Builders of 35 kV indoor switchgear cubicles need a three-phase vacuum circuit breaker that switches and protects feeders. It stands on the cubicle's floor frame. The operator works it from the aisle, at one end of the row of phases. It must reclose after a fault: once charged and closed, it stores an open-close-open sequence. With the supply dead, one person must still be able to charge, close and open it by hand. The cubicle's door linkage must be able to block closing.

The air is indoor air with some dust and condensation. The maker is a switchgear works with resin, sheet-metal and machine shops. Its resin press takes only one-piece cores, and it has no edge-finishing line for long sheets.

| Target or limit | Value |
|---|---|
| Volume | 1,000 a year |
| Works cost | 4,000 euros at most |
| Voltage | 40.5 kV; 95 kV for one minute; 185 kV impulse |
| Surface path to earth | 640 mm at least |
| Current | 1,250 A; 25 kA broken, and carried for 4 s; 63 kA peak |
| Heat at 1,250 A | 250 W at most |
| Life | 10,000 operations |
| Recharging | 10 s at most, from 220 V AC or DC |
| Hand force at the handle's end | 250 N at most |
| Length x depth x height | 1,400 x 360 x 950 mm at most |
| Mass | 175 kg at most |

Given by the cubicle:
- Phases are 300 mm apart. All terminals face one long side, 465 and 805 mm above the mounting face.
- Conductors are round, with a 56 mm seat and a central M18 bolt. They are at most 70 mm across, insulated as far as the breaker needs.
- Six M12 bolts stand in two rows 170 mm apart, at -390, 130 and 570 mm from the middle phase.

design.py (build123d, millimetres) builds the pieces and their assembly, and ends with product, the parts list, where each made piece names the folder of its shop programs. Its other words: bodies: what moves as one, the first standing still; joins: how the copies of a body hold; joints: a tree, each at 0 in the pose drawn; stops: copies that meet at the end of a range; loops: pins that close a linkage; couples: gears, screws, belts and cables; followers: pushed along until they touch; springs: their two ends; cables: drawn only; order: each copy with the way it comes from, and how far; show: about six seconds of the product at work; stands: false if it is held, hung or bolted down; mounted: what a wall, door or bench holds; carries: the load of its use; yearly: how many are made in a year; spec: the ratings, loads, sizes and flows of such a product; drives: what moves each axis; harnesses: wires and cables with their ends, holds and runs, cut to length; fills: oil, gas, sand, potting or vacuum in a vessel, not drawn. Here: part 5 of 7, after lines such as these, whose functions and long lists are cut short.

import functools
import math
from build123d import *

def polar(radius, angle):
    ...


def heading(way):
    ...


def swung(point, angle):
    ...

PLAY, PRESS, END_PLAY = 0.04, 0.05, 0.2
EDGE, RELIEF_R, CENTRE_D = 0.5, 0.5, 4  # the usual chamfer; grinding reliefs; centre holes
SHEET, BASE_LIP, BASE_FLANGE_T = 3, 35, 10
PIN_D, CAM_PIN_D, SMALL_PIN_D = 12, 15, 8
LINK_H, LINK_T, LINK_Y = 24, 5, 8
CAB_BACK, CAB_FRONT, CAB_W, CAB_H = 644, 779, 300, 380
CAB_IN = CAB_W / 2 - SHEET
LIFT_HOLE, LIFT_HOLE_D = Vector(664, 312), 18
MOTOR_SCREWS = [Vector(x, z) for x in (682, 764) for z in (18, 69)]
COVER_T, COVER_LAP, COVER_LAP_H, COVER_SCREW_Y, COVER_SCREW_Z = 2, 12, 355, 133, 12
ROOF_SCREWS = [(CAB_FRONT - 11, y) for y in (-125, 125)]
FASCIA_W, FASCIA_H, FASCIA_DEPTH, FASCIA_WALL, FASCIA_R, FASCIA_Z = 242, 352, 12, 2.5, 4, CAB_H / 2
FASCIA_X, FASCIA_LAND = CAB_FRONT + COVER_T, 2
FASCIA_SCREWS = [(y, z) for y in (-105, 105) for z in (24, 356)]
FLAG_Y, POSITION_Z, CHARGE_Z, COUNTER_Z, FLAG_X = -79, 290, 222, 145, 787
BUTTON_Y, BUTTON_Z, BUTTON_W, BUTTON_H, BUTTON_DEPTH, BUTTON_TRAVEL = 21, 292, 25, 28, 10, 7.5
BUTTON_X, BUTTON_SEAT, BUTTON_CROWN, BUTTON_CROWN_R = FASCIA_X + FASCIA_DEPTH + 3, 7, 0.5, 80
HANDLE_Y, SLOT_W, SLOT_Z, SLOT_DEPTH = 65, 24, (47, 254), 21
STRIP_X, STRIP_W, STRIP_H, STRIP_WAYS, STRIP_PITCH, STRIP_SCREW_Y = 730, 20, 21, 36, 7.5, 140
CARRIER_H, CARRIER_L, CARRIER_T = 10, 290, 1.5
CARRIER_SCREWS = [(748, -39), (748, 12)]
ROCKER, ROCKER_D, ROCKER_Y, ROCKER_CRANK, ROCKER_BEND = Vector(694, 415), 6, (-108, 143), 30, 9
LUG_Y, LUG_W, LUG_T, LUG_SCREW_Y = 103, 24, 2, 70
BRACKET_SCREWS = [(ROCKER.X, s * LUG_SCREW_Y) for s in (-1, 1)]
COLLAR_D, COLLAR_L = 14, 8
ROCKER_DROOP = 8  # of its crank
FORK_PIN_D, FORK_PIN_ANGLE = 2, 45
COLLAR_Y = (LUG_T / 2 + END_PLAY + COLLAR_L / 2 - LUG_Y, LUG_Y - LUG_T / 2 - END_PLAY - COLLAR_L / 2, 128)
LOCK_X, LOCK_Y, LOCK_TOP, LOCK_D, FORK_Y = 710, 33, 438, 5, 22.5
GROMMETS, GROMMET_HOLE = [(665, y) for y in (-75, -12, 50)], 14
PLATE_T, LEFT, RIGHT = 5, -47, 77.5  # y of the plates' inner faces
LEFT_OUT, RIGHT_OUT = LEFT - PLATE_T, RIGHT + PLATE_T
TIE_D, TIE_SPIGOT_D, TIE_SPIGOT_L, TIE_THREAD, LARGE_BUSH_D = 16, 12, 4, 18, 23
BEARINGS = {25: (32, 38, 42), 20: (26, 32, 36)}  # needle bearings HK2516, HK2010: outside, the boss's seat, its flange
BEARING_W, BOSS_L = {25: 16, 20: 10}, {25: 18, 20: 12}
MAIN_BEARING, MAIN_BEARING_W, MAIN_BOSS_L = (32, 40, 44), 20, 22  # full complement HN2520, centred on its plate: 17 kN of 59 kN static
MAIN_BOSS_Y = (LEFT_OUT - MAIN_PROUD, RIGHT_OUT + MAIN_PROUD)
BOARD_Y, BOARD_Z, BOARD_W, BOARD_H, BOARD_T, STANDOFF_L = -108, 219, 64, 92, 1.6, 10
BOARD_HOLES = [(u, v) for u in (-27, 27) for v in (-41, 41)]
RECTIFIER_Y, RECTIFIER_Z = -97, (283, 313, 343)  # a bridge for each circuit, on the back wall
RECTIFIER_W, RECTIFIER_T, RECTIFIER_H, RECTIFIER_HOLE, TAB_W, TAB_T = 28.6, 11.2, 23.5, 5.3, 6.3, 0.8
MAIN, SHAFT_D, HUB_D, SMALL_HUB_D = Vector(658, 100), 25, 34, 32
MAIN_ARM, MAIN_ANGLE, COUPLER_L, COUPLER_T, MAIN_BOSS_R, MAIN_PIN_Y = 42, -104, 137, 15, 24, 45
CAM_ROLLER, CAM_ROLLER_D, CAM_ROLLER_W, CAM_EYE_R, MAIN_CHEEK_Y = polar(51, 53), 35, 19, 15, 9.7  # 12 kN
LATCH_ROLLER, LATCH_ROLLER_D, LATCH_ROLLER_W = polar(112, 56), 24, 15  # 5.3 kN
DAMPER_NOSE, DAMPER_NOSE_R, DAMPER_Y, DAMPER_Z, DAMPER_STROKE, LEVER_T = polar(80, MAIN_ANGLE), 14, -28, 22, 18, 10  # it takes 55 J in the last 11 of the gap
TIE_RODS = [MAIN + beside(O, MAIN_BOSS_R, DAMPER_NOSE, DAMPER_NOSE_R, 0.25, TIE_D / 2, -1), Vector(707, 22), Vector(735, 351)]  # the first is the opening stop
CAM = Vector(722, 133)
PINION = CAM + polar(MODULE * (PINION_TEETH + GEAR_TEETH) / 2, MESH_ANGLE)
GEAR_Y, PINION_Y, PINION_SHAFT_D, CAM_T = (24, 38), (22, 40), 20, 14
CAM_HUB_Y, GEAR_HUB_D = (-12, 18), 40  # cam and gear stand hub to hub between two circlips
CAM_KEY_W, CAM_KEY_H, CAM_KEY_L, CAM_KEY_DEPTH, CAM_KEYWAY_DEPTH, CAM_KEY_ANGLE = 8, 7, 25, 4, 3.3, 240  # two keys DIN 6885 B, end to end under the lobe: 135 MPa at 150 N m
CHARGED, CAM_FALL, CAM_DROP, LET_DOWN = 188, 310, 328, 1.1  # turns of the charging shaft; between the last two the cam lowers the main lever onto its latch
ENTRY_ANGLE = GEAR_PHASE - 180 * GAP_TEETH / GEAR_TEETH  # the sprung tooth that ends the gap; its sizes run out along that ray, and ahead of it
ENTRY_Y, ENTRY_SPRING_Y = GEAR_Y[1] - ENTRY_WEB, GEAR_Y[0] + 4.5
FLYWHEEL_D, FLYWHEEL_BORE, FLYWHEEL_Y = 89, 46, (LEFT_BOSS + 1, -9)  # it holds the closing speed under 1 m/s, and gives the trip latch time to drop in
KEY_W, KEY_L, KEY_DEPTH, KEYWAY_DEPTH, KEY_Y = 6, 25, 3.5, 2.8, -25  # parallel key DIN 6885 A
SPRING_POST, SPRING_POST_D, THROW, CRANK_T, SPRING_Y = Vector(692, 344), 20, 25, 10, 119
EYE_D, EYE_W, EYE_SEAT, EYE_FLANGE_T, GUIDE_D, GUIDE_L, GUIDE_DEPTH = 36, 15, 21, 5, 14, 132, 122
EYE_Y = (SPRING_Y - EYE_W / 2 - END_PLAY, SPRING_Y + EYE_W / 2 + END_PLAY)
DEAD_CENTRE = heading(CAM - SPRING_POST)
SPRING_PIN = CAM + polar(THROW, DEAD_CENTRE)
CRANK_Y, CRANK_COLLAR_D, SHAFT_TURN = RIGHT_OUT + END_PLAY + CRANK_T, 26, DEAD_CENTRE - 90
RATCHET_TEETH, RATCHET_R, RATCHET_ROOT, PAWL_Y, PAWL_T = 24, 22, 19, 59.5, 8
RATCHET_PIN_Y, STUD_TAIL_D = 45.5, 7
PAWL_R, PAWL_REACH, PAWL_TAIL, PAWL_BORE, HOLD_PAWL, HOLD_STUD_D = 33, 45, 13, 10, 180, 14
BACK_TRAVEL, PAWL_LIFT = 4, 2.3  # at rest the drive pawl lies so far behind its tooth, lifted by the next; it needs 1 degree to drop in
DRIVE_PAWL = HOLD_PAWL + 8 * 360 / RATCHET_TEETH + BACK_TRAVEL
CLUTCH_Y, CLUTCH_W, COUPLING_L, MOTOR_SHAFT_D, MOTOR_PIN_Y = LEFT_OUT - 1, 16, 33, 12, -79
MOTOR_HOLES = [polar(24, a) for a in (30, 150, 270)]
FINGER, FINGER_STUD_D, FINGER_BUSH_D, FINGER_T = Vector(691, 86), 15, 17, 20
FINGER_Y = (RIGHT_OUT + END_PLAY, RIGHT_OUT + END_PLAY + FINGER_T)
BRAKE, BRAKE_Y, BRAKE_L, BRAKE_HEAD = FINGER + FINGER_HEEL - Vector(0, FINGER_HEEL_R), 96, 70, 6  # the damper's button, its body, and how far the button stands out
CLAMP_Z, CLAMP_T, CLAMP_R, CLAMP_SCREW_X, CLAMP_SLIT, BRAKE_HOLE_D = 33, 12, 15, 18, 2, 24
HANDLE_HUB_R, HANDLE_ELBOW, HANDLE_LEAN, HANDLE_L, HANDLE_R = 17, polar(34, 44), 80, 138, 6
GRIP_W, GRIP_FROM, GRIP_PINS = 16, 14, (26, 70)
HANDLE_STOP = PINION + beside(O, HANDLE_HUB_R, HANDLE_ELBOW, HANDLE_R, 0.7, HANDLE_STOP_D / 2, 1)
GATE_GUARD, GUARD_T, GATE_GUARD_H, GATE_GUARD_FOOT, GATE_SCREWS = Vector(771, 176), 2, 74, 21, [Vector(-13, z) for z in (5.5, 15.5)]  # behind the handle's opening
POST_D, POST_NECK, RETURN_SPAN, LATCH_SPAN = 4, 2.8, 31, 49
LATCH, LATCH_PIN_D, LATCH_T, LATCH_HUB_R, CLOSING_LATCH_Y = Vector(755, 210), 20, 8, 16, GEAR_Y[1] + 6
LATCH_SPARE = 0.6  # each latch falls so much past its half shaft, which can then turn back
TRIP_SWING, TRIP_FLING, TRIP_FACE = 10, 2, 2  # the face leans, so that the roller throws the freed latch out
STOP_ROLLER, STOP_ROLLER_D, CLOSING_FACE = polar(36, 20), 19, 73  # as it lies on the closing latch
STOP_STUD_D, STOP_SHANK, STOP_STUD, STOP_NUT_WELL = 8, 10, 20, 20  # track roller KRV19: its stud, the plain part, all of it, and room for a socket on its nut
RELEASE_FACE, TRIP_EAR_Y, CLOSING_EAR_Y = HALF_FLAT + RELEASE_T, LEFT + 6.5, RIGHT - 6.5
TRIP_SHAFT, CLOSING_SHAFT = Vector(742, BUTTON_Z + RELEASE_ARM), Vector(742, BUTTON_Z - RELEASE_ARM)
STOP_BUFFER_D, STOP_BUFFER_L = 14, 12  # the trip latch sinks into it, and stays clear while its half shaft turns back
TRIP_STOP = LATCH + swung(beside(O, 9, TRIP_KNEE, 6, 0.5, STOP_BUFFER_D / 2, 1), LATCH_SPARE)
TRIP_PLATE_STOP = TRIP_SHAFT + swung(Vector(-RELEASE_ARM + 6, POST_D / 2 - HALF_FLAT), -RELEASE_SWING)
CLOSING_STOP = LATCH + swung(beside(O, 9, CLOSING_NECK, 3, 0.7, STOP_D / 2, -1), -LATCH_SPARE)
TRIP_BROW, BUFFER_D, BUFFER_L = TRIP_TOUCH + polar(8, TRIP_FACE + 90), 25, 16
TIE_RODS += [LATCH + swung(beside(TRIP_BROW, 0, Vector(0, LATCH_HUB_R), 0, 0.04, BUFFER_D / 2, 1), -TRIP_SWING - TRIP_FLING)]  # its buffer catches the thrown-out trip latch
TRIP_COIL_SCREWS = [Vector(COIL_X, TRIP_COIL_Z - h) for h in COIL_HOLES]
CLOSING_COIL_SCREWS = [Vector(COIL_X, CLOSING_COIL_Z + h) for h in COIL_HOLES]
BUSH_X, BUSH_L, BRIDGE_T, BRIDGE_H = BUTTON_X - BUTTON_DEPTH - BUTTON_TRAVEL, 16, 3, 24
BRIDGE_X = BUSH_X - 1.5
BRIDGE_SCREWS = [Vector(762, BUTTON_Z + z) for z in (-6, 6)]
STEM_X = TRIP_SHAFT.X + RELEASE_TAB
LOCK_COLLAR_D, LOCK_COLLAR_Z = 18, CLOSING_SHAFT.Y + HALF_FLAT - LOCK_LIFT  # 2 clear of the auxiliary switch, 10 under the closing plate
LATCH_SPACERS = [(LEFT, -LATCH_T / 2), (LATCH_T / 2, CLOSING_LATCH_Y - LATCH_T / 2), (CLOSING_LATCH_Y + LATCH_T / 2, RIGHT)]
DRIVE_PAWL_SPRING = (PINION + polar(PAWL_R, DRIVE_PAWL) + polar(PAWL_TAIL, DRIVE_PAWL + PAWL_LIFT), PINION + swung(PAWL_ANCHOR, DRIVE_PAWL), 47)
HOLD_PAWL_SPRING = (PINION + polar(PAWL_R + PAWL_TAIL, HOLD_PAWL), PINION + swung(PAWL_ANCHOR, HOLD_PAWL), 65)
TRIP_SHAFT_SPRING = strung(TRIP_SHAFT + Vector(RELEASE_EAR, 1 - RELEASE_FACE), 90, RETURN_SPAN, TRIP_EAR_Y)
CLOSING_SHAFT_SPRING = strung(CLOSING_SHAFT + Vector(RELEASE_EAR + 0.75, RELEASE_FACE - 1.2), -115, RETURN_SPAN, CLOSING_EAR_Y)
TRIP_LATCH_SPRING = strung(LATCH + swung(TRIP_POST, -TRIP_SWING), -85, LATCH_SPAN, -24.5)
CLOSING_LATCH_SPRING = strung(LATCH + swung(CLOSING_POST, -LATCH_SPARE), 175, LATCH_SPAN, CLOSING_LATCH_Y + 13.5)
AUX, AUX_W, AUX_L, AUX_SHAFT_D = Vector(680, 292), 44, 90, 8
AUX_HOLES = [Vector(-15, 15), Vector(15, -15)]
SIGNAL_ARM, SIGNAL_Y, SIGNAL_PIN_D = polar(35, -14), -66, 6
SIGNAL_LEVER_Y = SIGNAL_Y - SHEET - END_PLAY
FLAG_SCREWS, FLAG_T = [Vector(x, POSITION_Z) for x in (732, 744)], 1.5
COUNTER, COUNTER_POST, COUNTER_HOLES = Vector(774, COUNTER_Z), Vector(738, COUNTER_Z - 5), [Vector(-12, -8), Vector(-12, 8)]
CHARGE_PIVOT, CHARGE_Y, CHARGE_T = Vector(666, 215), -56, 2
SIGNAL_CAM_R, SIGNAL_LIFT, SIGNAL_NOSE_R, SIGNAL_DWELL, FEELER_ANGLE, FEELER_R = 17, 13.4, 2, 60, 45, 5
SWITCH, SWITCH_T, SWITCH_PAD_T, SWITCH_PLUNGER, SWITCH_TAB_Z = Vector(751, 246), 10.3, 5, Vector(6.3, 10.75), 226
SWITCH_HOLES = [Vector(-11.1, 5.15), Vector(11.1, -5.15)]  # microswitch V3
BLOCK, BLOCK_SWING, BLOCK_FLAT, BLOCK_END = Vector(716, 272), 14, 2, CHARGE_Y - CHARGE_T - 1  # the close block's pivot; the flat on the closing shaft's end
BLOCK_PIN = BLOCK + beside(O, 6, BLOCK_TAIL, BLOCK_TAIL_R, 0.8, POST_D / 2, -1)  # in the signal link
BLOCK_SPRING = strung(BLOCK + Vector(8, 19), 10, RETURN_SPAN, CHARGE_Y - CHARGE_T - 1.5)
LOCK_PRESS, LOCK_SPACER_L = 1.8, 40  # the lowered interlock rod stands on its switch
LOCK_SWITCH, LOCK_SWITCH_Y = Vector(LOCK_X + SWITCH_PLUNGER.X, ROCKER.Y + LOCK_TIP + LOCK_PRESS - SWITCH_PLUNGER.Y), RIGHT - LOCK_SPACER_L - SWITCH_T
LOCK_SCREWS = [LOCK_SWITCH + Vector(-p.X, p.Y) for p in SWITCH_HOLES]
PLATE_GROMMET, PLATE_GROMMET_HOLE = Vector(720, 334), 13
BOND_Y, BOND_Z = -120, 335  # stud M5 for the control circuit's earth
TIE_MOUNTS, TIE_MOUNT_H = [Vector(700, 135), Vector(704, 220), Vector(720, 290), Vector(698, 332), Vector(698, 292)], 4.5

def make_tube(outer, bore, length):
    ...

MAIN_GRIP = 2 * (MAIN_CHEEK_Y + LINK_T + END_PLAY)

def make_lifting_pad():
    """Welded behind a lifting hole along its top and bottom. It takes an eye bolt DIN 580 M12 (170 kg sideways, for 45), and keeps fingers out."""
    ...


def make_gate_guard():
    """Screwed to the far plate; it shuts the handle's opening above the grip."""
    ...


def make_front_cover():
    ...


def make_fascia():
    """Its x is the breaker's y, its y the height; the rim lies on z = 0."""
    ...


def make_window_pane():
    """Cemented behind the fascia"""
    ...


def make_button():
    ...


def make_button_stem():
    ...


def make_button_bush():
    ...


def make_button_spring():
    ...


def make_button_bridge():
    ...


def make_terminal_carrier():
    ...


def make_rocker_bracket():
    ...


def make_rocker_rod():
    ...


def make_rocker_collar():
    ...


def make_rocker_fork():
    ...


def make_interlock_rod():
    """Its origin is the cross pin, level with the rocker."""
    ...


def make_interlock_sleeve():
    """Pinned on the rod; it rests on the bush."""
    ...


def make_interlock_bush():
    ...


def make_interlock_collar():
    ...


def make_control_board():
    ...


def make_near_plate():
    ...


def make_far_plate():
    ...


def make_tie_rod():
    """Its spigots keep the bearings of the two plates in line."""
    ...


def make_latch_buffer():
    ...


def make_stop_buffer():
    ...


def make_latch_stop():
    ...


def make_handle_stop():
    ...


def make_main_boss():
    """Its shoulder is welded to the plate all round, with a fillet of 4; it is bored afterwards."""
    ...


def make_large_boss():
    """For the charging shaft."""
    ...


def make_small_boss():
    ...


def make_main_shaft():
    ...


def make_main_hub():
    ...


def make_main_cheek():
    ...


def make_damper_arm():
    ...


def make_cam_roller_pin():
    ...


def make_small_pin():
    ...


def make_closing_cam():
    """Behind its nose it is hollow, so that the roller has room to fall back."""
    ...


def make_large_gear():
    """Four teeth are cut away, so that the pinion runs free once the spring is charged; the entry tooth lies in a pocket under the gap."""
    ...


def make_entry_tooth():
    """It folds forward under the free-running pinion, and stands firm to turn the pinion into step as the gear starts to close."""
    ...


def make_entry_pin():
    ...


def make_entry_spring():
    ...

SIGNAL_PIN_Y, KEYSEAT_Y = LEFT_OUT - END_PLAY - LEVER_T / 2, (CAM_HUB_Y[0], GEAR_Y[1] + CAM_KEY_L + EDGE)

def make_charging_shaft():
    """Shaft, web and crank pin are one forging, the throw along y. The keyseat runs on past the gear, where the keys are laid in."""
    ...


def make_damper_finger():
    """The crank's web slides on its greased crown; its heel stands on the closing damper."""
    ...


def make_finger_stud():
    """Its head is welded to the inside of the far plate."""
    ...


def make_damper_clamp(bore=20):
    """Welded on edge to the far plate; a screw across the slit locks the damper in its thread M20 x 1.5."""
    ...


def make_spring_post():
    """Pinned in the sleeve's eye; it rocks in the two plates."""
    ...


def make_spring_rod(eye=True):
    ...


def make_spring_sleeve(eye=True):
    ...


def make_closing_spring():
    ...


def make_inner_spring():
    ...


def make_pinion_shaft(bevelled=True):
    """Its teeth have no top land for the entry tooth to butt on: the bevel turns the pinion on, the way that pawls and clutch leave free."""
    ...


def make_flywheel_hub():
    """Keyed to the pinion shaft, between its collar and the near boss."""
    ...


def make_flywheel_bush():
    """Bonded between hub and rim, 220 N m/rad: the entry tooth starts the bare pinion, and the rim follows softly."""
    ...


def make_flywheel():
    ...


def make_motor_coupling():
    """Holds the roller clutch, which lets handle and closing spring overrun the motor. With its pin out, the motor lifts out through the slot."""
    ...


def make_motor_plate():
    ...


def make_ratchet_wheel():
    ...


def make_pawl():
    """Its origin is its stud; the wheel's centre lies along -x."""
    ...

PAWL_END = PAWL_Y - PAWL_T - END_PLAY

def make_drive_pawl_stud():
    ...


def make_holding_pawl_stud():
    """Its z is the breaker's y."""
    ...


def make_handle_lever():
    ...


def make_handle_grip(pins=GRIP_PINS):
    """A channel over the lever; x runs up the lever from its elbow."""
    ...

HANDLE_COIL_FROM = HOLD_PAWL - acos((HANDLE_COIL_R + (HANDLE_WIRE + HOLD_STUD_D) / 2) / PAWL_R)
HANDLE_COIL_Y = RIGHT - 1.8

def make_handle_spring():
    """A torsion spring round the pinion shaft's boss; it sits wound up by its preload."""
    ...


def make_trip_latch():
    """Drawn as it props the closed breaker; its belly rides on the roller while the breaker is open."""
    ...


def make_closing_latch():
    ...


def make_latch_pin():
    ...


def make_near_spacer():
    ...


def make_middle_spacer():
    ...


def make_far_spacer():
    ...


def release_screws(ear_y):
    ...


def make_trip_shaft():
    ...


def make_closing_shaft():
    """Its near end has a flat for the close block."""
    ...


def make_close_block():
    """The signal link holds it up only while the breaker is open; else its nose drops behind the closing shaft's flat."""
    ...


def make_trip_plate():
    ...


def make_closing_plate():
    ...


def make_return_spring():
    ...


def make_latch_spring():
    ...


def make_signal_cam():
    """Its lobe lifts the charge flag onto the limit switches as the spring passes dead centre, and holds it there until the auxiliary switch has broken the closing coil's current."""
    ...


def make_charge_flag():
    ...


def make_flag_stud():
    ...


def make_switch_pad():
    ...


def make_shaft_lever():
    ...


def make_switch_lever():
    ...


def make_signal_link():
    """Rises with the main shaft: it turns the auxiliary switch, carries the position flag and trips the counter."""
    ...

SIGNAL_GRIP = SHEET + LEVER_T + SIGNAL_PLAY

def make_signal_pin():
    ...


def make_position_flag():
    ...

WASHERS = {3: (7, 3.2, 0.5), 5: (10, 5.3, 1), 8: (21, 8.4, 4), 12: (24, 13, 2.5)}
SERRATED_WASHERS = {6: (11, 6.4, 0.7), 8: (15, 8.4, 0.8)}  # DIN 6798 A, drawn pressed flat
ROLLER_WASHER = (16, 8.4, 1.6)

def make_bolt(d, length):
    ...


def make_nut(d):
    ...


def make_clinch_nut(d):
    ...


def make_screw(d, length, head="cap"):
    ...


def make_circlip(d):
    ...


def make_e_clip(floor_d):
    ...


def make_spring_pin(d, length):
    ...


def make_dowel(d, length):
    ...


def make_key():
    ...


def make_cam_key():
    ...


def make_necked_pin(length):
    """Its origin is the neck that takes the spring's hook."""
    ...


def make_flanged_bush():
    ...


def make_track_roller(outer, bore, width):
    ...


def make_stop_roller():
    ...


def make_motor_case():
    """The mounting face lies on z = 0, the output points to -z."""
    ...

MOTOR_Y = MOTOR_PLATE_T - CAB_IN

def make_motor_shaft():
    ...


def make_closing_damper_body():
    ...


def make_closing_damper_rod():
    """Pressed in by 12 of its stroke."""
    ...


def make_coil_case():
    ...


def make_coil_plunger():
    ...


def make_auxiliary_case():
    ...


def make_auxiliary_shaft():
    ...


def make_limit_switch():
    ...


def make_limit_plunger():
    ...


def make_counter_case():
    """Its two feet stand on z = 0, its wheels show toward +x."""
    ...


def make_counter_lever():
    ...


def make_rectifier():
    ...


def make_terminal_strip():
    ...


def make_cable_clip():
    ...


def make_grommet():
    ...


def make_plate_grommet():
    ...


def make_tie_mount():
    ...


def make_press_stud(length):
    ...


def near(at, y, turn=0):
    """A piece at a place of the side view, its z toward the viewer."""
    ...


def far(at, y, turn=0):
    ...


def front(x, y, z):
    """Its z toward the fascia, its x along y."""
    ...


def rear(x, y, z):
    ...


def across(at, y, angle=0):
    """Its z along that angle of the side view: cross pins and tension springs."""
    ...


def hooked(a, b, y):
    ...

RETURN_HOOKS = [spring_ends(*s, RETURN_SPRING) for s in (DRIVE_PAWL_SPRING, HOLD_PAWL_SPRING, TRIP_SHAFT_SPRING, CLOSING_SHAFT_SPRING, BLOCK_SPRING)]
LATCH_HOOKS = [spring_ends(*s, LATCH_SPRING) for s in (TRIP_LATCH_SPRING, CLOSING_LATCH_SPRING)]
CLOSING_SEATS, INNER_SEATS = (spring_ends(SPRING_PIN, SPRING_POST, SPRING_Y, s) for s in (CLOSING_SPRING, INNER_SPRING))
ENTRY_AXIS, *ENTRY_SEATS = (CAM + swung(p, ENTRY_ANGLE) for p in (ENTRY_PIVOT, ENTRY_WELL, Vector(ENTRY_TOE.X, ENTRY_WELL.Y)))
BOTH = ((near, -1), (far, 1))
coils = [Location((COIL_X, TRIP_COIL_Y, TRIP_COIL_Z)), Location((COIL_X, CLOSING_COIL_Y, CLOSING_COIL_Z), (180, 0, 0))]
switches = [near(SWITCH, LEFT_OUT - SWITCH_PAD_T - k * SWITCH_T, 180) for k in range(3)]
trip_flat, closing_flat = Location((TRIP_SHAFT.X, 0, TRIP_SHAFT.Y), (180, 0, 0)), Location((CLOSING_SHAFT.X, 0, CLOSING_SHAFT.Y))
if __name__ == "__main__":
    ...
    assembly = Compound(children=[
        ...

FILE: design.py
        *[side(LIFT_HOLE, -s * CAB_IN) * make_lifting_pad() for side, s in BOTH[::-1]],  # Lifting pad
        Location((CAB_FRONT, 0, 0)) * make_front_cover(),  # Front cover-1
        *[front(FASCIA_X, s * COVER_SCREW_Y, COVER_SCREW_Z) * make_tube(*SERRATED_WASHERS[6]) for s in (-1, 1)],  # Cover washer
        *[front(FASCIA_X + SERRATED_WASHERS[6][2], s * COVER_SCREW_Y, COVER_SCREW_Z) * make_bolt(6, 10) for s in (-1, 1)],  # Cover bolt
        *[rear(CAB_FRONT - SHEET, s * COVER_SCREW_Y, COVER_SCREW_Z) * make_clinch_nut(6) for s in (-1, 1)],  # Cover nut
        *[Location((x, y, CAB_H)) * make_screw(3, 8, "countersunk") for x, y in ROOF_SCREWS],  # Roof screw
        *[Location((x, y, CAB_H - SHEET - COVER_T), (180, 0, 0)) * make_clinch_nut(3) for x, y in ROOF_SCREWS],  # Tongue nut
        *[Location((x, y, CAB_H - SHEET), (180, 0, 0)) * make_clinch_nut(5) for x, y in CARRIER_SCREWS + BRACKET_SCREWS],  # Roof nut
        front(FASCIA_X, 0, FASCIA_Z) * make_fascia(),  # Fascia-1
        *[rear(CAB_FRONT, y, z) * make_screw(3.5, 9.5, "pan") for y, z in FASCIA_SCREWS],  # Fascia screw
        *[rear(FASCIA_X + FASCIA_DEPTH - FASCIA_WALL, FLAG_Y, z) * make_window_pane() for z in (POSITION_Z, CHARGE_Z, COUNTER_Z)],  # Window pane
        *[front(CAB_BACK, BOARD_Y + u, BOARD_Z + v) * make_tube(4.2, 3, STANDOFF_L) for u, v in BOARD_HOLES],  # Board standoff
        front(CAB_BACK + STANDOFF_L, BOARD_Y, BOARD_Z) * make_control_board(),  # Control board-1
        *[front(CAB_BACK + STANDOFF_L + BOARD_T, BOARD_Y + u, BOARD_Z + v) * make_screw(3, 8) for u, v in BOARD_HOLES],  # Board screw
        *[front(CAB_BACK + SHEET, RECTIFIER_Y, z) * make_rectifier() for z in RECTIFIER_Z],  # Rectifier
        *[front(CAB_BACK + SHEET + RECTIFIER_T, RECTIFIER_Y, z) * make_nut(5) for z in RECTIFIER_Z],  # Rectifier nut
        *[front(CAB_BACK, RECTIFIER_Y, z) * make_press_stud(20) for z in RECTIFIER_Z],  # Rectifier stud
        front(CAB_BACK, BOND_Y, BOND_Z) * make_press_stud(15),  # Bond stud-1
        front(CAB_BACK + SHEET, BOND_Y, BOND_Z) * make_tube(*WASHERS[5]),  # Bond washer-1
        front(CAB_BACK + SHEET + WASHERS[5][2], BOND_Y, BOND_Z) * make_nut(5),  # Bond nut-1
        *[far(p, -CAB_IN) * make_tie_mount() for p in TIE_MOUNTS],  # Tie mount

        Location((STRIP_X, 0, CAB_H)) * make_terminal_carrier(),  # Terminal carrier-1
        Location((STRIP_X, 0, CAB_H + CARRIER_H)) * make_terminal_strip(),  # Terminal strip-1
        *[Location((STRIP_X, s * STRIP_SCREW_Y, CAB_H + CARRIER_H + 5)) * make_screw(3, 8) for s in (-1, 1)],  # Strip screw
        *[Location((STRIP_X, s * STRIP_SCREW_Y, CAB_H + CARRIER_H - CARRIER_T), (180, 0, 0)) * make_clinch_nut(3) for s in (-1, 1)],  # Strip nut
        *[Location((x, y, CAB_H + CARRIER_T)) * make_cable_clip() for x, y in CARRIER_SCREWS],  # Cable clip
        *[Location((x, y, CAB_H + CARRIER_T + 1.5)) * make_screw(5, 8) for x, y in CARRIER_SCREWS],  # Carrier screw
        *[Location((x, y, CAB_H)) * make_grommet() for x, y in GROMMETS],  # Grommet
        Location((ROCKER.X, 0, CAB_H)) * make_rocker_bracket(),  # Rocker bracket-1
        *[Location((x, y, CAB_H + LUG_T)) * make_screw(5, 8) for x, y in BRACKET_SCREWS],  # Bracket screw
        Location((ROCKER.X, 0, ROCKER.Y), (0, ROCKER_DROOP, 0)) * make_rocker_rod(),  # Rocker rod-1
        *[near(ROCKER, y) * make_rocker_collar() for y in COLLAR_Y],  # Rocker collar
        near(ROCKER, FORK_Y) * make_rocker_fork(),  # Rocker fork-1
        *[Location((ROCKER.X, y, ROCKER.Y + ROCKER_D / 2 + 6)) * make_screw(4, 6) for y in COLLAR_Y],  # Collar screw
        across(ROCKER, FORK_Y, FORK_PIN_ANGLE) * make_spring_pin(FORK_PIN_D, COLLAR_D),  # Fork pin-1
        Location((LOCK_X, LOCK_Y, CAB_H)) * make_interlock_bush(),  # Interlock bush-1
        Location((LOCK_X, LOCK_Y, ROCKER.Y)) * make_interlock_rod(),  # Interlock rod-1
        Location((LOCK_X, LOCK_Y, ROCKER.Y)) * make_interlock_sleeve(),  # Interlock sleeve-1
        near(Vector(LOCK_X, ROCKER.Y), LOCK_Y + 4) * make_dowel(3, 18),  # Interlock pin-1
        Location((LOCK_X, LOCK_Y, LOCK_COLLAR_Z - 6)) * make_interlock_collar(),  # Interlock collar-1
        Location((LOCK_X, LOCK_Y, LOCK_COLLAR_Z - 6), (180, 0, 0)) * make_nut(5),  # Interlock nut-1
        far(LOCK_SWITCH, LOCK_SWITCH_Y, 180) * make_limit_switch(),  # Interlock switch-1
        far(LOCK_SWITCH - Vector(0, LOCK_PRESS), LOCK_SWITCH_Y, 180) * make_limit_plunger(),  # Interlock plunger-1
        *[near(p, RIGHT) * make_tube(6, 3.2, LOCK_SPACER_L) for p in LOCK_SCREWS],  # Switch spacer
        *[far(p, RIGHT_OUT + WASHERS[3][2]) * make_screw(3, 60) for p in LOCK_SCREWS],  # Spacer screw

        near(MAIN, LEFT) * make_near_plate(),  # Near plate-1
        near(MAIN, RIGHT_OUT) * make_far_plate(),  # Far plate-1
        far(PLATE_GROMMET, LEFT) * make_plate_grommet(),  # Plate grommet-1
        *[near(p, RIGHT) * make_tie_rod() for p in TIE_RODS],  # Tie rod
        *[side(p, y) * make_tube(*WASHERS[8]) for side, y in ((near, LEFT_OUT), (far, RIGHT_OUT)) for p in TIE_RODS],  # Tie washer
        *[side(p, y) * Pos(0, 0, WASHERS[8][2]) * make_bolt(8, 20) for side, y in ((near, LEFT_OUT), (far, RIGHT_OUT)) for p in TIE_RODS],  # Tie bolt
        *[side(MAIN, y) * make_main_boss() for side, y in zip((far, near), MAIN_BOSS_Y)],  # Main boss
        *[side(MAIN, y) * make_tube(MAIN_BEARING[0], SHAFT_D, MAIN_BEARING_W) for side, y in zip((far, near), MAIN_BOSS_Y)],  # Main bearing
        *[side(CAM, y) * make_large_boss() for side, y in ((far, LEFT_OUT), (near, RIGHT_OUT))],  # Large boss
        *[side(CAM, y) * make_tube(BEARINGS[25][0], 25, BEARING_W[25]) for side, y in ((far, LEFT_OUT), (near, RIGHT_OUT))],  # Large bearing
        *[side(PINION, y) * make_small_boss() for side, y in ((far, LEFT_OUT), (near, RIGHT_OUT))],  # Small boss
        *[side(PINION, y) * make_tube(BEARINGS[20][0], 20, BEARING_W[20]) for side, y in ((far, LEFT_OUT), (near, RIGHT_OUT))],  # Small bearing

        near(MAIN, 0) * make_main_shaft(),  # Main shaft-1
        near(MAIN, 0) * make_main_hub(),  # Main hub-1
        *[near(MAIN, y) * make_main_cheek() for y in (-MAIN_CHEEK_Y, MAIN_CHEEK_Y + LINK_T)],  # Main cheek
        near(MAIN, DAMPER_Y + LEVER_T / 2) * make_damper_arm(),  # Damper arm-1
        near(MAIN + CAM_ROLLER, 0) * make_track_roller(CAM_ROLLER_D, CAM_PIN_D, CAM_ROLLER_W),  # Cam roller-1
        far(MAIN + CAM_ROLLER, MAIN_GRIP / 2 - END_PLAY) * make_cam_roller_pin(),  # Cam roller pin-1
        near(MAIN + CAM_ROLLER, -MAIN_GRIP / 2 - END_PLAY) * make_circlip(CAM_PIN_D),  # Cam roller circlip-1
        near(MAIN + LATCH_ROLLER, 0) * make_track_roller(LATCH_ROLLER_D, SMALL_PIN_D, LATCH_ROLLER_W),  # Latch roller-1
        *[side(MAIN + LATCH_ROLLER, s * LATCH_ROLLER_W / 2) * make_tube(*ROLLER_WASHER) for side, s in BOTH],  # Roller washer
        near(MAIN + LATCH_ROLLER, -MAIN_GRIP / 2) * make_small_pin(),  # Small pin-1
        far(MAIN + LATCH_ROLLER, MAIN_GRIP / 2) * make_circlip(SMALL_PIN_D),  # Small circlip-1
        *[across(p, y) * make_spring_pin(6, 32) for p, y in ((MAIN, MAIN_PIN_Y), (PINION, RATCHET_PIN_Y))],  # Hub pin

        near(CAM, 0, SHAFT_TURN) * make_charging_shaft(),  # Charging shaft-1
        *[across(CAM + polar(SHAFT_D / 2 - CAM_KEY_DEPTH, CAM_KEY_ANGLE), CAM_HUB_Y[0] + k * CAM_KEY_L, CAM_KEY_ANGLE) * make_cam_key() for k in (0, 1)],  # Cam key
        *[side(CAM, y) * make_circlip(SHAFT_D) for side, y in ((near, CAM_HUB_Y[0]), (far, GEAR_Y[1]))],  # Cam circlip
        near(CAM, 0) * make_closing_cam(),  # Closing cam-1
        near(CAM, GEAR_Y[1]) * make_large_gear(),  # Large gear-1
        near(ENTRY_AXIS, ENTRY_Y - END_PLAY / 2, ENTRY_ANGLE) * make_entry_tooth(),  # Entry tooth-1
        near(ENTRY_AXIS, ENTRY_Y) * make_entry_pin(),  # Entry pin-1
        hooked(*ENTRY_SEATS, ENTRY_SPRING_Y) * make_entry_spring(),  # Entry spring-1
        far(CAM + swung(STOP_ROLLER, -CHARGED), GEAR_Y[1]) * make_stop_roller(),  # Stop roller-1
        near(CAM + swung(STOP_ROLLER, -CHARGED), GEAR_Y[1] - STOP_SHANK) * make_nut(STOP_STUD_D),  # Roller nut-1
        near(FINGER, RIGHT) * make_finger_stud(),  # Finger stud-1
        near(FINGER, FINGER_Y[1]) * make_damper_finger(),  # Damper finger-1
        near(FINGER, FINGER_Y[1]) * make_tube(FINGER_BUSH_D, FINGER_STUD_D, FINGER_T),  # Finger bush-1
        far(FINGER, FINGER_Y[1] + END_PLAY) * make_circlip(FINGER_STUD_D),  # Finger circlip-1
        Location((BRAKE.X, BRAKE_Y, CLAMP_Z)) * make_damper_clamp(),  # Damper clamp-1
        far(Vector(BRAKE.X + CLAMP_SCREW_X, CLAMP_Z + CLAMP_T / 2), BRAKE_Y + CLAMP_R) * make_screw(6, 25),  # Clamp screw-1
        Location((BRAKE.X, BRAKE_Y, BRAKE.Y - BRAKE_HEAD)) * make_closing_damper_body(),  # Closing damper body-1
        Location((BRAKE.X, BRAKE_Y, BRAKE.Y - BRAKE_HEAD)) * make_closing_damper_rod(),  # Closing damper rod-1
        *[side(SPRING_POST, y) * make_tube(LARGE_BUSH_D, SPRING_POST_D, 10) for side, y in ((far, LEFT_OUT), (near, RIGHT_OUT))],  # Post bush
        near(SPRING_POST, 0) * make_spring_post(),  # Spring post-1
        *[side(SPRING_POST, y) * make_circlip(SPRING_POST_D) for side, y in ((near, LEFT_OUT), (far, RIGHT_OUT + END_PLAY))],  # Post circlip
        far(SPRING_PIN, EYE_Y[1]) * make_circlip(SPRING_POST_D),  # Post circlip-3
        hooked(SPRING_PIN, SPRING_POST, SPRING_Y) * make_spring_rod(),  # Spring rod-1
        near(SPRING_PIN, SPRING_Y + EYE_W / 2) * make_tube(LARGE_BUSH_D, SPRING_POST_D, EYE_W),  # Eye bush-1
        hooked(SPRING_POST, SPRING_PIN, SPRING_Y) * make_spring_sleeve(),  # Spring sleeve-1
        across(SPRING_POST, SPRING_Y, DEAD_CENTRE + 90) * make_spring_pin(6, 32),  # Hub pin-3
        hooked(*CLOSING_SEATS) * make_closing_spring(),  # Closing spring-1
        hooked(*INNER_SEATS) * make_inner_spring(),  # Inner spring-1
        near(PINION, 0) * make_pinion_shaft(),  # Pinion shaft-1
        near(PINION, FLYWHEEL_Y[1]) * make_flywheel_hub(),  # Flywheel hub-1
        near(PINION, FLYWHEEL_Y[1]) * make_flywheel_bush(),  # Flywheel bush-1
        near(PINION, FLYWHEEL_Y[1]) * make_flywheel(),  # Flywheel-1
        front(PINION.X + PINION_SHAFT_D / 2 - KEY_DEPTH, KEY_Y, PINION.Y) * make_key(),  # Flywheel key-1
        near(PINION, PAWL_Y) * make_ratchet_wheel(),  # Ratchet wheel-1
        *[near(PINION + polar(PAWL_R, a), PAWL_Y, a + lift) * make_pawl() for a, lift in ((DRIVE_PAWL, PAWL_LIFT), (HOLD_PAWL, 0))],  # Pawl
        near(PINION + polar(PAWL_R, DRIVE_PAWL), 0) * make_drive_pawl_stud(),  # Drive pawl stud-1
        far(PINION + polar(PAWL_R, HOLD_PAWL), 0) * make_holding_pawl_stud(),  # Holding pawl stud-1
        near(PINION + polar(PAWL_R, HOLD_PAWL), PAWL_END) * make_circlip(PAWL_BORE),  # Pawl circlip-1
        far(PINION + polar(PAWL_R, HOLD_PAWL), RIGHT_OUT) * make_nut(8),  # Stud nut-1
        near(PINION, HANDLE_Y + LEVER_T / 2) * make_handle_lever(),  # Handle lever-1
        near(PINION, HANDLE_Y + LEVER_T / 2) * make_tube(LARGE_BUSH_D, PINION_SHAFT_D + PLAY, LEVER_T),  # Handle bush-1
        near(PINION + HANDLE_ELBOW, HANDLE_Y, HANDLE_LEAN) * make_handle_grip(),  # Handle grip-1
        *[near(PINION + HANDLE_ELBOW + polar(u, HANDLE_LEAN), HANDLE_Y) * make_spring_pin(3, 16) for u in GRIP_PINS],  # Grip pin
        near(PINION, HANDLE_COIL_Y, HANDLE_COIL_FROM) * make_handle_spring(),  # Handle spring-1
        Location((GATE_GUARD.X, RIGHT, GATE_GUARD.Y)) * make_gate_guard(),  # Gate guard-1
        *[far(GATE_GUARD + p, RIGHT_OUT) * make_screw(4, 10) for p in GATE_SCREWS],  # Gate screw
        *[near(GATE_GUARD + p, RIGHT - GUARD_T) * make_clinch_nut(4) for p in GATE_SCREWS],  # Gate nut
        near(PINION, CLUTCH_Y) * make_tube(BEARINGS[20][0], PINION_SHAFT_D, CLUTCH_W),  # Roller clutch-1
        near(PINION, CLUTCH_Y) * make_motor_coupling(),  # Motor coupling-1
        across(PINION, MOTOR_PIN_Y) * make_spring_pin(4, 20),  # Coupling pin-1
        near(PINION, MOTOR_Y) * make_motor_case(),  # Motor case-1
        near(PINION, MOTOR_Y) * make_motor_shaft(),  # Motor shaft-1
        near(PINION, MOTOR_Y) * make_motor_plate(),  # Motor plate-1
        *[near(PINION + p, -CAB_IN) * make_screw(6, 16, "countersunk") for p in MOTOR_HOLES],  # Motor screw
        *[near(p, -CAB_W / 2) * make_screw(5, 8, "button") for p in MOTOR_SCREWS],  # Side screw

        near(LATCH, 0) * make_latch_pin(),  # Latch pin-1
        *[side(LATCH, y) * make_circlip(LATCH_PIN_D) for side, y in ((near, LEFT_OUT), (far, RIGHT_OUT + END_PLAY))],  # Latch circlip
        far(LATCH, LATCH_SPACERS[0][0] + END_PLAY / 2) * make_near_spacer(),  # Near spacer-1
        far(LATCH, LATCH_SPACERS[1][0] + END_PLAY / 2) * make_middle_spacer(),  # Middle spacer-1
        far(LATCH, LATCH_SPACERS[2][0] + END_PLAY / 2) * make_far_spacer(),  # Far spacer-1
        near(LATCH, LATCH_T / 2, -TRIP_SWING) * make_trip_latch(),  # Trip latch-1
        near(LATCH, CLOSING_LATCH_Y + LATCH_T / 2, -LATCH_SPARE) * make_closing_latch(),  # Closing latch-1
        *[p * make_latch_stop() for p in (far(TRIP_STOP, LEFT), near(CLOSING_STOP, RIGHT))],  # Latch stop
        near(HANDLE_STOP, RIGHT) * make_handle_stop(),  # Handle stop-1
        *[p * make_screw(6, 12, "countersunk") for p in (near(TRIP_STOP, LEFT_OUT), far(CLOSING_STOP, RIGHT_OUT), far(HANDLE_STOP, RIGHT_OUT))],  # Stop screw
        near(TIE_RODS[3], BUFFER_L / 2) * make_latch_buffer(),  # Latch buffer-1
        near(TRIP_STOP, STOP_BUFFER_L / 2) * make_stop_buffer(),  # Stop buffer-1
        far(TRIP_PLATE_STOP, LEFT_OUT) * make_dowel(POST_D, 12),  # Stop pin-1
        near(TRIP_SHAFT, 0) * make_trip_shaft(),  # Trip shaft-1
        near(CLOSING_SHAFT, 0) * make_closing_shaft(),  # Closing shaft-1
        *[side(p, y) * make_flanged_bush() for side, y in ((far, LEFT), (near, RIGHT)) for p in (TRIP_SHAFT, CLOSING_SHAFT)],  # Release bush
        trip_flat * make_trip_plate(),  # Trip plate-1
        closing_flat * make_closing_plate(),  # Closing plate-1
        *[flat * Pos(0, abs(y), RELEASE_FACE) * make_screw(4, 10) for flat, ear_y in ((trip_flat, TRIP_EAR_Y), (closing_flat, CLOSING_EAR_Y)) for y in release_screws(ear_y)],  # Plate screw
        *[hooked(*ends) * make_return_spring() for ends in RETURN_HOOKS],  # Return spring
        *[hooked(*ends) * make_latch_spring() for ends in LATCH_HOOKS],  # Latch spring
        *[side(s[k], s[2]) * make_necked_pin(14) for side, s, k in ((far, DRIVE_PAWL_SPRING, 0), (near, HOLD_PAWL_SPRING, 0), (near, TRIP_SHAFT_SPRING, 1), (far, CLOSING_SHAFT_SPRING, 1), (far, BLOCK_SPRING, 1))],  # Short post
        *[side(s[k], s[2]) * make_necked_pin(20) for side, s, k in ((far, DRIVE_PAWL_SPRING, 1), (far, HOLD_PAWL_SPRING, 1), (near, CLOSING_LATCH_SPRING, 0))],  # Middle post
        *[side(s[k], s[2]) * make_necked_pin(30) for side, s, k in ((far, TRIP_LATCH_SPRING, 0), (near, TRIP_LATCH_SPRING, 1), (far, CLOSING_LATCH_SPRING, 1))],  # Long post
        *[p * make_coil_case() for p in coils],  # Coil case
        *[p * make_coil_plunger() for p in coils],  # Coil plunger
        *[side(p, y) * make_bolt(4, 10) for side, y, places in ((near, LEFT_OUT, TRIP_COIL_SCREWS), (far, RIGHT_OUT, CLOSING_COIL_SCREWS)) for p in places],  # Coil screw
        Location((BRIDGE_X, 0, BUTTON_Z)) * make_button_bridge(),  # Button bridge-1
        *[side(p, y) * make_screw(3, 8) for side, y in ((near, LEFT_OUT), (far, RIGHT_OUT)) for p in BRIDGE_SCREWS],  # Bridge screw
        *[front(BUSH_X, s * BUTTON_Y, BUTTON_Z) * make_button_bush() for s in (-1, 1)],  # Button bush
        *[front(STEM_X, s * BUTTON_Y, BUTTON_Z) * make_button_stem() for s in (-1, 1)],  # Button stem
        *[front(BRIDGE_X, s * BUTTON_Y, BUTTON_Z) * make_button_spring() for s in (-1, 1)],  # Button spring
        *[rear(BUSH_X - BUSH_L, s * BUTTON_Y, BUTTON_Z) * make_e_clip(6) for s in (-1, 1)],  # Stem clip
        front(BUTTON_X - BUTTON_DEPTH, -BUTTON_Y, BUTTON_Z) * make_button(),  # Trip button-1
        front(BUTTON_X - BUTTON_DEPTH, BUTTON_Y, BUTTON_Z) * make_button(),  # Close button-1

        near(CAM, LEFT_OUT - END_PLAY) * make_signal_cam(),  # Signal cam-1
        across(CAM, SIGNAL_PIN_Y, FEELER_ANGLE + 90) * make_spring_pin(4, 30),  # Signal cross pin-1
        across(MAIN, SIGNAL_LEVER_Y - LEVER_T / 2, heading(SIGNAL_ARM) + 90) * make_spring_pin(4, 30),  # Signal cross pin-2
        across(AUX, SIGNAL_LEVER_Y - LEVER_T / 2, heading(SIGNAL_ARM) + 90) * make_spring_pin(3, 20),  # Lever pin-1
        *[near(p, 0) * make_flag_stud() for p in (CHARGE_PIVOT, BLOCK)],  # Flag stud
        near(CHARGE_PIVOT, CHARGE_Y) * make_charge_flag(),  # Charge flag-1
        *[near(p, CHARGE_Y - CHARGE_T - 0.1) * make_e_clip(4) for p in (CHARGE_PIVOT, BLOCK)],  # Flag clip
        near(BLOCK, CHARGE_Y) * make_close_block(),  # Close block-1
        far(BLOCK_SPRING[0], BLOCK_SPRING[2]) * make_necked_pin(8),  # Stub post-1
        near(BLOCK_PIN, CHARGE_Y - EDGE) * make_dowel(POST_D, 12),  # Stop pin-2
        near(SWITCH, LEFT_OUT) * make_switch_pad(),  # Switch pad-1
        *[p * make_limit_switch() for p in switches],  # Limit switch
        *[p * make_limit_plunger() for p in switches],  # Limit plunger
        *[near(SWITCH + p, LEFT_OUT - SWITCH_PAD_T - 3 * SWITCH_T) * make_screw(3, 45) for p in SWITCH_HOLES],  # Switch screw
        *[far(SWITCH + p, LEFT) * make_tube(*WASHERS[3]) for p in SWITCH_HOLES],  # Switch washer
        *[far(p, RIGHT_OUT) * make_tube(*WASHERS[3]) for p in LOCK_SCREWS],  # Switch washer
        *[far(SWITCH + p, LEFT + WASHERS[3][2]) * make_nut(3) for p in SWITCH_HOLES],  # Switch nut

        *[near(p, LOCK_SWITCH_Y) * make_nut(3) for p in LOCK_SCREWS],  # Switch nut
        near(AUX, LEFT) * make_auxiliary_case(),  # Auxiliary switch-1
        near(AUX, LEFT) * make_auxiliary_shaft(),  # Auxiliary shaft-1
        *[near(AUX + p, LEFT_OUT) * make_screw(4, 10) for p in AUX_HOLES],  # Auxiliary screw
        near(MAIN, SIGNAL_LEVER_Y, heading(SIGNAL_ARM)) * make_shaft_lever(),  # Shaft lever-1
        near(AUX, SIGNAL_LEVER_Y, heading(SIGNAL_ARM)) * make_switch_lever(),  # Switch lever-1
        near(MAIN + SIGNAL_ARM, SIGNAL_Y) * make_signal_link(),  # Signal link-1
        *[far(p + SIGNAL_ARM, SIGNAL_Y) * make_signal_pin() for p in (MAIN, AUX)],  # Signal pin
        *[near(p + SIGNAL_ARM, SIGNAL_Y - SIGNAL_GRIP) * make_e_clip(4) for p in (MAIN, AUX)],  # Signal clip
        near(FLAG_SCREWS[0], SIGNAL_Y - SHEET) * make_position_flag(),  # Position flag-1
        *[near(p, SIGNAL_Y - SHEET - FLAG_T) * make_screw(3, 5) for p in FLAG_SCREWS],  # Flag screw
        near(COUNTER_POST, SIGNAL_Y) * make_dowel(4, 35),  # Counter pin-1
        near(COUNTER, LEFT_OUT) * make_counter_case(),  # Counter case-1
        near(COUNTER, LEFT_OUT) * make_counter_lever(),  # Counter lever-1
        *[near(COUNTER + p, LEFT_OUT - 35.5) * make_screw(3, 40) for p in COUNTER_HOLES],  # Counter screw
    ])


# ---------------------------------------------------------------- pieces

ENAMEL, RESIN, PALE_BLUE = "#e4e4e2 paint", "#b5261c plastic", "#b4c8dc plastic"
ZINC, BLACK, BRIGHT = "zinc steel", "blackened steel", "bright steel"
MADE = [
    ("cast epoxy", RESIN, ["Pole body", "Pull rod"]),
    ("silicone", "grey rubber", ["Cushion", "Shed liner"]),
    ("ceramic Al2O3", "white plastic", ["Ceramic"]),
    ("copper-chromium contact", "copper", ["Contact disc"]),
    ("copper OFHC", "copper", ["Contact cup", "Fixed stem", "Moving stem", "Centre ring", "Arc shield"]),
    ("laminated busbar copper", "copper", ["Flexible link"]),
    ("copper ETP", "silver", ["Terminal arm", "Lower hub", "Upper hub"]),
    ("stainless steel 304L", "stainless steel", ["End shield", "Bellows shield", "Contact support", "Earth stud"]),
    ("nickel alloy Kovar", "nickel", ["End cap"]),  # it shrinks from the braze as the alumina does
    ("stainless steel 316L", "stainless steel", ["Bellows"]),
    ("brass C360", "brass", ["Foot insert", "Button bush", "Interlock bush"]),
    ("PPS-GF40", "black plastic", ["Stem guide"]),
    ("PBT-GF30 V0", "black plastic", ["Rod guide"]),
    ("acetal (POM)", "black plastic", ["Shaft boss", "Switch pad"]),
    ("ABS V0", "#a9abae plastic", ["Fascia"]),
    ("ABS V0", "#dcdcda plastic", ["Handle grip"]),
    ("acrylic", "clear", ["Window pane"]),
    ("FR4", "green plastic", ["Control board"]),
    ("mild steel S235", ENAMEL, ["Base channel", "Base end", "Base flange", "Seat rib", "Lifting lug", "Lifting pad", "Cabinet back", "Cabinet floor", "Near side", "Far side", "Front cover"]),
    ("mild steel S235", ZINC, ["Anchor cleat", "Spring anchor", "Near plate", "Far plate", "Motor plate", "Signal link", "Shaft lever", "Switch lever", "Signal cam", "Rocker rod", "Rocker fork"]),
    ("mild steel S235", BLACK, ["Crank bracket", "Gate guard"]),
    ("structural steel S355", BLACK, ["Link flat", "Coupler", "Main hub", "Main cheek", "Damper arm"]),
    ("structural steel S355", ZINC, ["Handle lever", "Button bridge", "Trip plate", "Closing plate", "Close block", "Main boss", "Large boss", "Finger stud", "Damper clamp"]),
    ("steel DC01", ZINC, ["Terminal carrier", "Rocker bracket"]),
    ("steel DC01", "#1d9a50 paint", ["Position flag"]),
    ("steel DC01", "#e8b820 paint", ["Charge flag"]),
    ("free-cutting steel 11SMnPb30", ZINC, ["Tie rod", "Small boss", "Near spacer", "Middle spacer", "Far spacer", "Link spacer", "Button stem", "Rocker collar", "Interlock rod", "Interlock sleeve", "Interlock collar", "Flag stud", "Signal pin", "Rod socket", "Spring seat"]),
    ("steel C45", BLACK, ["Spring cup", "Rod end", "Spring rod", "Spring sleeve", "Motor coupling", "Flywheel", "Flywheel hub"]),
    ("steel C45", ZINC, ["Crank cheek", "Crank hub", "Rod stud"]),
    ("alloy steel 42CrMo4", BLACK, ["Pivot pin", "Crank pin", "Link pin", "Main pin", "Hook pin", "Cam roller pin", "Small pin", "Entry pin", "Latch pin", "Spring post", "Drive pawl stud", "Holding pawl stud", "Latch stop", "Handle stop"]),
    ("case-hardening steel 16MnCr5", BLACK, ["Main shaft", "Charging shaft", "Damper finger", "Closing cam", "Large gear", "Entry tooth", "Pinion shaft", "Ratchet wheel", "Pawl", "Trip latch", "Closing latch", "Trip shaft", "Closing shaft"]),
    ("spring steel", BLACK, ["Contact spring", "Opening spring", "Closing spring", "Inner spring", "Return spring", "Latch spring", "Handle spring", "Button spring", "Entry spring"]),
    ("rubber PU", "black rubber", ["Latch buffer", "Flywheel bush"]),
    ("rubber NBR", "black rubber", ["Stop buffer"]),  # a high-nitrile damping grade, rebound resilience 15% at most
]
STANDARD = {  # screws, studs and nuts that have no spring washer or locknut go in with thread locker
    "ISO4017 M12x30": ["Pole bolt"],
    "ISO4017 M8x25": ["Flange bolt", "Cabinet bolt"],
    "ISO4017 M8x20": ["Tie bolt"],
    "ISO4017 M8x16": ["Anchor bolt", "Back bolt"],
    "ISO4017 M6x16": ["Cleat bolt"],
    "ISO4017 M6x10": ["Cover bolt"],
    "ISO4017 M4x10": ["Coil screw"],  # a spanner reaches them from the front
    "ISO4762 M12x60": ["Hub screw"],
    "ISO4762 M8x25": ["Link screw"],
    "ISO4762 M6x25": ["Clamp screw"],
    "ISO4762 M5x8": ["Carrier screw", "Bracket screw"],
    "ISO4762 M4x10": ["Auxiliary screw", "Plate screw", "Gate screw"],
    "ISO4762 M4x6": ["Collar screw"],
    "ISO4762 M3x60": ["Spacer screw"],
    "ISO4762 M3x45": ["Switch screw"],
    "ISO4762 M3x40": ["Counter screw"],
    "ISO4762 M3x8": ["Board screw", "Strip screw", "Bridge screw"],
    "ISO4762 M3x5": ["Flag screw"],
    "ISO7380 M5x8": ["Side screw"],
    "ISO10642 M6x16": ["Motor screw"],
    "ISO10642 M6x12": ["Stop screw"],
    "ISO10642 M3x8": ["Roof screw"],
    "TAPPING 3.5x9.5": ["Fascia screw"],
    "ISO4035 M20x1.5": ["Damper nut"],
    "ISO4026 M8x25": ["Jam screw"],
    "ISO4032 M12": ["Earth nut"],
    "ISO4032 M8": ["Anchor nut", "Cabinet nut", "Stud nut", "Roller nut"],
    "ISO4032 M5": ["Interlock nut", "Bond nut", "Rectifier nut"],
    "ISO4032 M3": ["Switch nut"],
    "CLINCH M6": ["Cleat nut", "Cover nut"],
    "CLINCH M5": ["Roof nut"],
    "CLINCH M4": ["Gate nut"],
    "CLINCH M3": ["Tongue nut", "Strip nut"],
    "ISO7089 M12": ["Pole washer", "Earth washer"],
    "ISO7089 M8": ["Roller washer"],
    "ISO7089 M3": ["Switch washer"],
    "ISO2338 4x35": ["Counter pin"],
    "ISO2338 4x12": ["Stop pin"],
    "ISO2338 4x10": ["Guide dowel"],
    "ISO2338 3x18": ["Interlock pin"],
    "DIN6799 6": ["Stem clip"],
    "DIN6799 4": ["Flag clip", "Signal clip"],
    "STUD M5x20": ["Rectifier stud"],
    "STUD M5x15": ["Bond stud"],
    "STANDOFF M3x10": ["Board standoff"],
}
CIRCLIP_NAMES = {8: ["Small circlip"], 10: ["Pawl circlip"], 12: ["Pivot circlip", "Crank circlip", "Link circlip", "Hook circlip"], 15: ["Cam roller circlip", "Finger circlip"], 20: ["Latch circlip", "Post circlip"], 25: ["Cam circlip"]}
BUSH_METAL = "steel-backed bronze with PTFE"
UNITS = [  # as sold, material, finish, grams of each piece
    ("worm gear motor 220 V DC 90 W, 16 rpm, 25 N m", "steel", "dark grey paint", {"Motor case": 1450, "Motor shaft": 45}),
    ("release solenoid 220 V DC 220 W short duty, stroke 7.5, 60 N, with return spring", "steel", ZINC, {"Coil case": 200, "Coil plunger": 17}),
    ("rotary auxiliary switch 8 NO + 8 NC, 10 A 250 V", "bakelite", "black plastic", {"Auxiliary switch": 230}),
    ("rotary auxiliary switch 8 NO + 8 NC, 10 A 250 V", "steel", ZINC, {"Auxiliary shaft": 20}),
    ("snap-action microswitch V3 for DC, with magnetic blow-out, plunger, 5 A 250 V DC, tabs 4.8, common tab bent sideways", "PBT-GF30", "black plastic", {"Limit switch": 6, "Limit plunger": 0.1}),
    ("snap-action microswitch V3, plunger, low force 0.25 N, 5 A 250 V, tabs 4.8, common tab bent sideways", "PBT-GF30", "black plastic", {"Interlock switch": 6, "Interlock plunger": 0.1}),
    ("stroke counter, five digits, lever with return spring", "ABS", "black plastic", {"Counter case": 32, "Counter lever": 4}),
    ("oil damper (shock absorber) with return spring, M20 x 1.5, stroke 19, 100 N m", "steel", BLACK, {"Damper body": 150, "Damper rod": 18}),
    ("adjustable oil damper (shock absorber) with return spring, M20 x 1.5, stroke 15, 65 N m", "steel", BLACK, {"Closing damper body": 125, "Closing damper rod": 10}),
    ("bridge rectifier GBPC2510, 25 A, moulded insulating case, tabs 6.3", "cast epoxy", "black plastic", {"Rectifier": 20}),
    ("terminal strip 36 ways, pitch 7.5, 2.5 mm2, 400 V 16 A", "PA6", PALE_BLUE, {"Terminal strip": 210}),
    ("nylon P-clip 8 mm, 10 wide, M5", "PA6", PALE_BLUE, {"Cable clip": 1}),
    ("rubber grommet for a 14 mm hole, bore 10, 3 mm panel", "rubber", "black rubber", {"Grommet": 1.2}),
    ("push-in nylon cable bush for a 13 mm hole, bore 10", "PA6", "black plastic", {"Plate grommet": 0.6}),
    ("self-adhesive cable tie mount 19 x 19", "PA6", "white plastic", {"Tie mount": 0.7}),
    ("getter, zirconium alloy on a stainless strip 24 x 6", "stainless steel 304L", "stainless steel", {"Getter": 0.8}),
    ("cup plug DIN 443 30", "brass C260", "brass", {"Hub plug": 11}),
    ("serrated lock washer DIN 6798 A M5", "spring steel", ZINC, {"Bond washer": 0.3}),
    ("serrated lock washer DIN 6798 A M6", "spring steel", ZINC, {"Cover washer": 0.4}),
    ("serrated lock washer DIN 6798 A M8", "spring steel", ZINC, {"Flange washer": 0.8}),
    ("round spacer M3 x 40, plain, outside 6", "brass C360", "brass", {"Switch spacer": 6.9}),
    ("self-clinching nut M8 for a 10.5 hole", "steel", ZINC, {"Flange nut": 4}),
    ("self-clinching nut M8 for a 10.5 hole", "steel", ZINC, {"Back nut": 4}),
    ("heavy washer DIN 7349 M8, 8.4 x 21 x 4", "steel", ZINC, {"Tie washer": 9.1}),
    ("conical spring washer DIN 6796 M12", "spring steel", BLACK, {"Hub washer": 12}),
    ("conical spring washer DIN 6796 M12", "spring steel", BLACK, {"Stud washer": 12}),
    ("conical spring washer DIN 6796 M8", "spring steel", BLACK, {"Link washer": 3.1}),
    ("drawn cup needle bearing HN2520, full complement, 25 x 32 x 20, 59 kN static", "bearing steel 100Cr6", BRIGHT, {"Main bearing": 40}),
    ("drawn cup needle bearing HK2516, 25 x 32 x 16", "bearing steel 100Cr6", BRIGHT, {"Large bearing": 27}),
    ("drawn cup needle bearing HK2010, 20 x 26 x 10", "bearing steel 100Cr6", BRIGHT, {"Small bearing": 12}),
    ("drawn cup roller clutch HF2016, 20 x 26 x 16, 28 N m", "bearing steel 100Cr6", BRIGHT, {"Roller clutch": 17}),
    ("yoke track roller bearing NATV15, full complement, 15 x 35 x 19, 23 kN static", "bearing steel 100Cr6", BRIGHT, {"Cam roller": 105}),
    ("yoke track roller bearing NATV8, full complement, 8 x 24 x 15, 11 kN static", "bearing steel 100Cr6", BRIGHT, {"Latch roller": 42}),
    ("stud track roller bearing KRV19, full complement, M8, 6 kN static", "bearing steel 100Cr6", BRIGHT, {"Stop roller": 31}),
    ("wrapped composite bush 12 x 14 x 15", BUSH_METAL, "bronze", {"Crank bush": 4.5}),
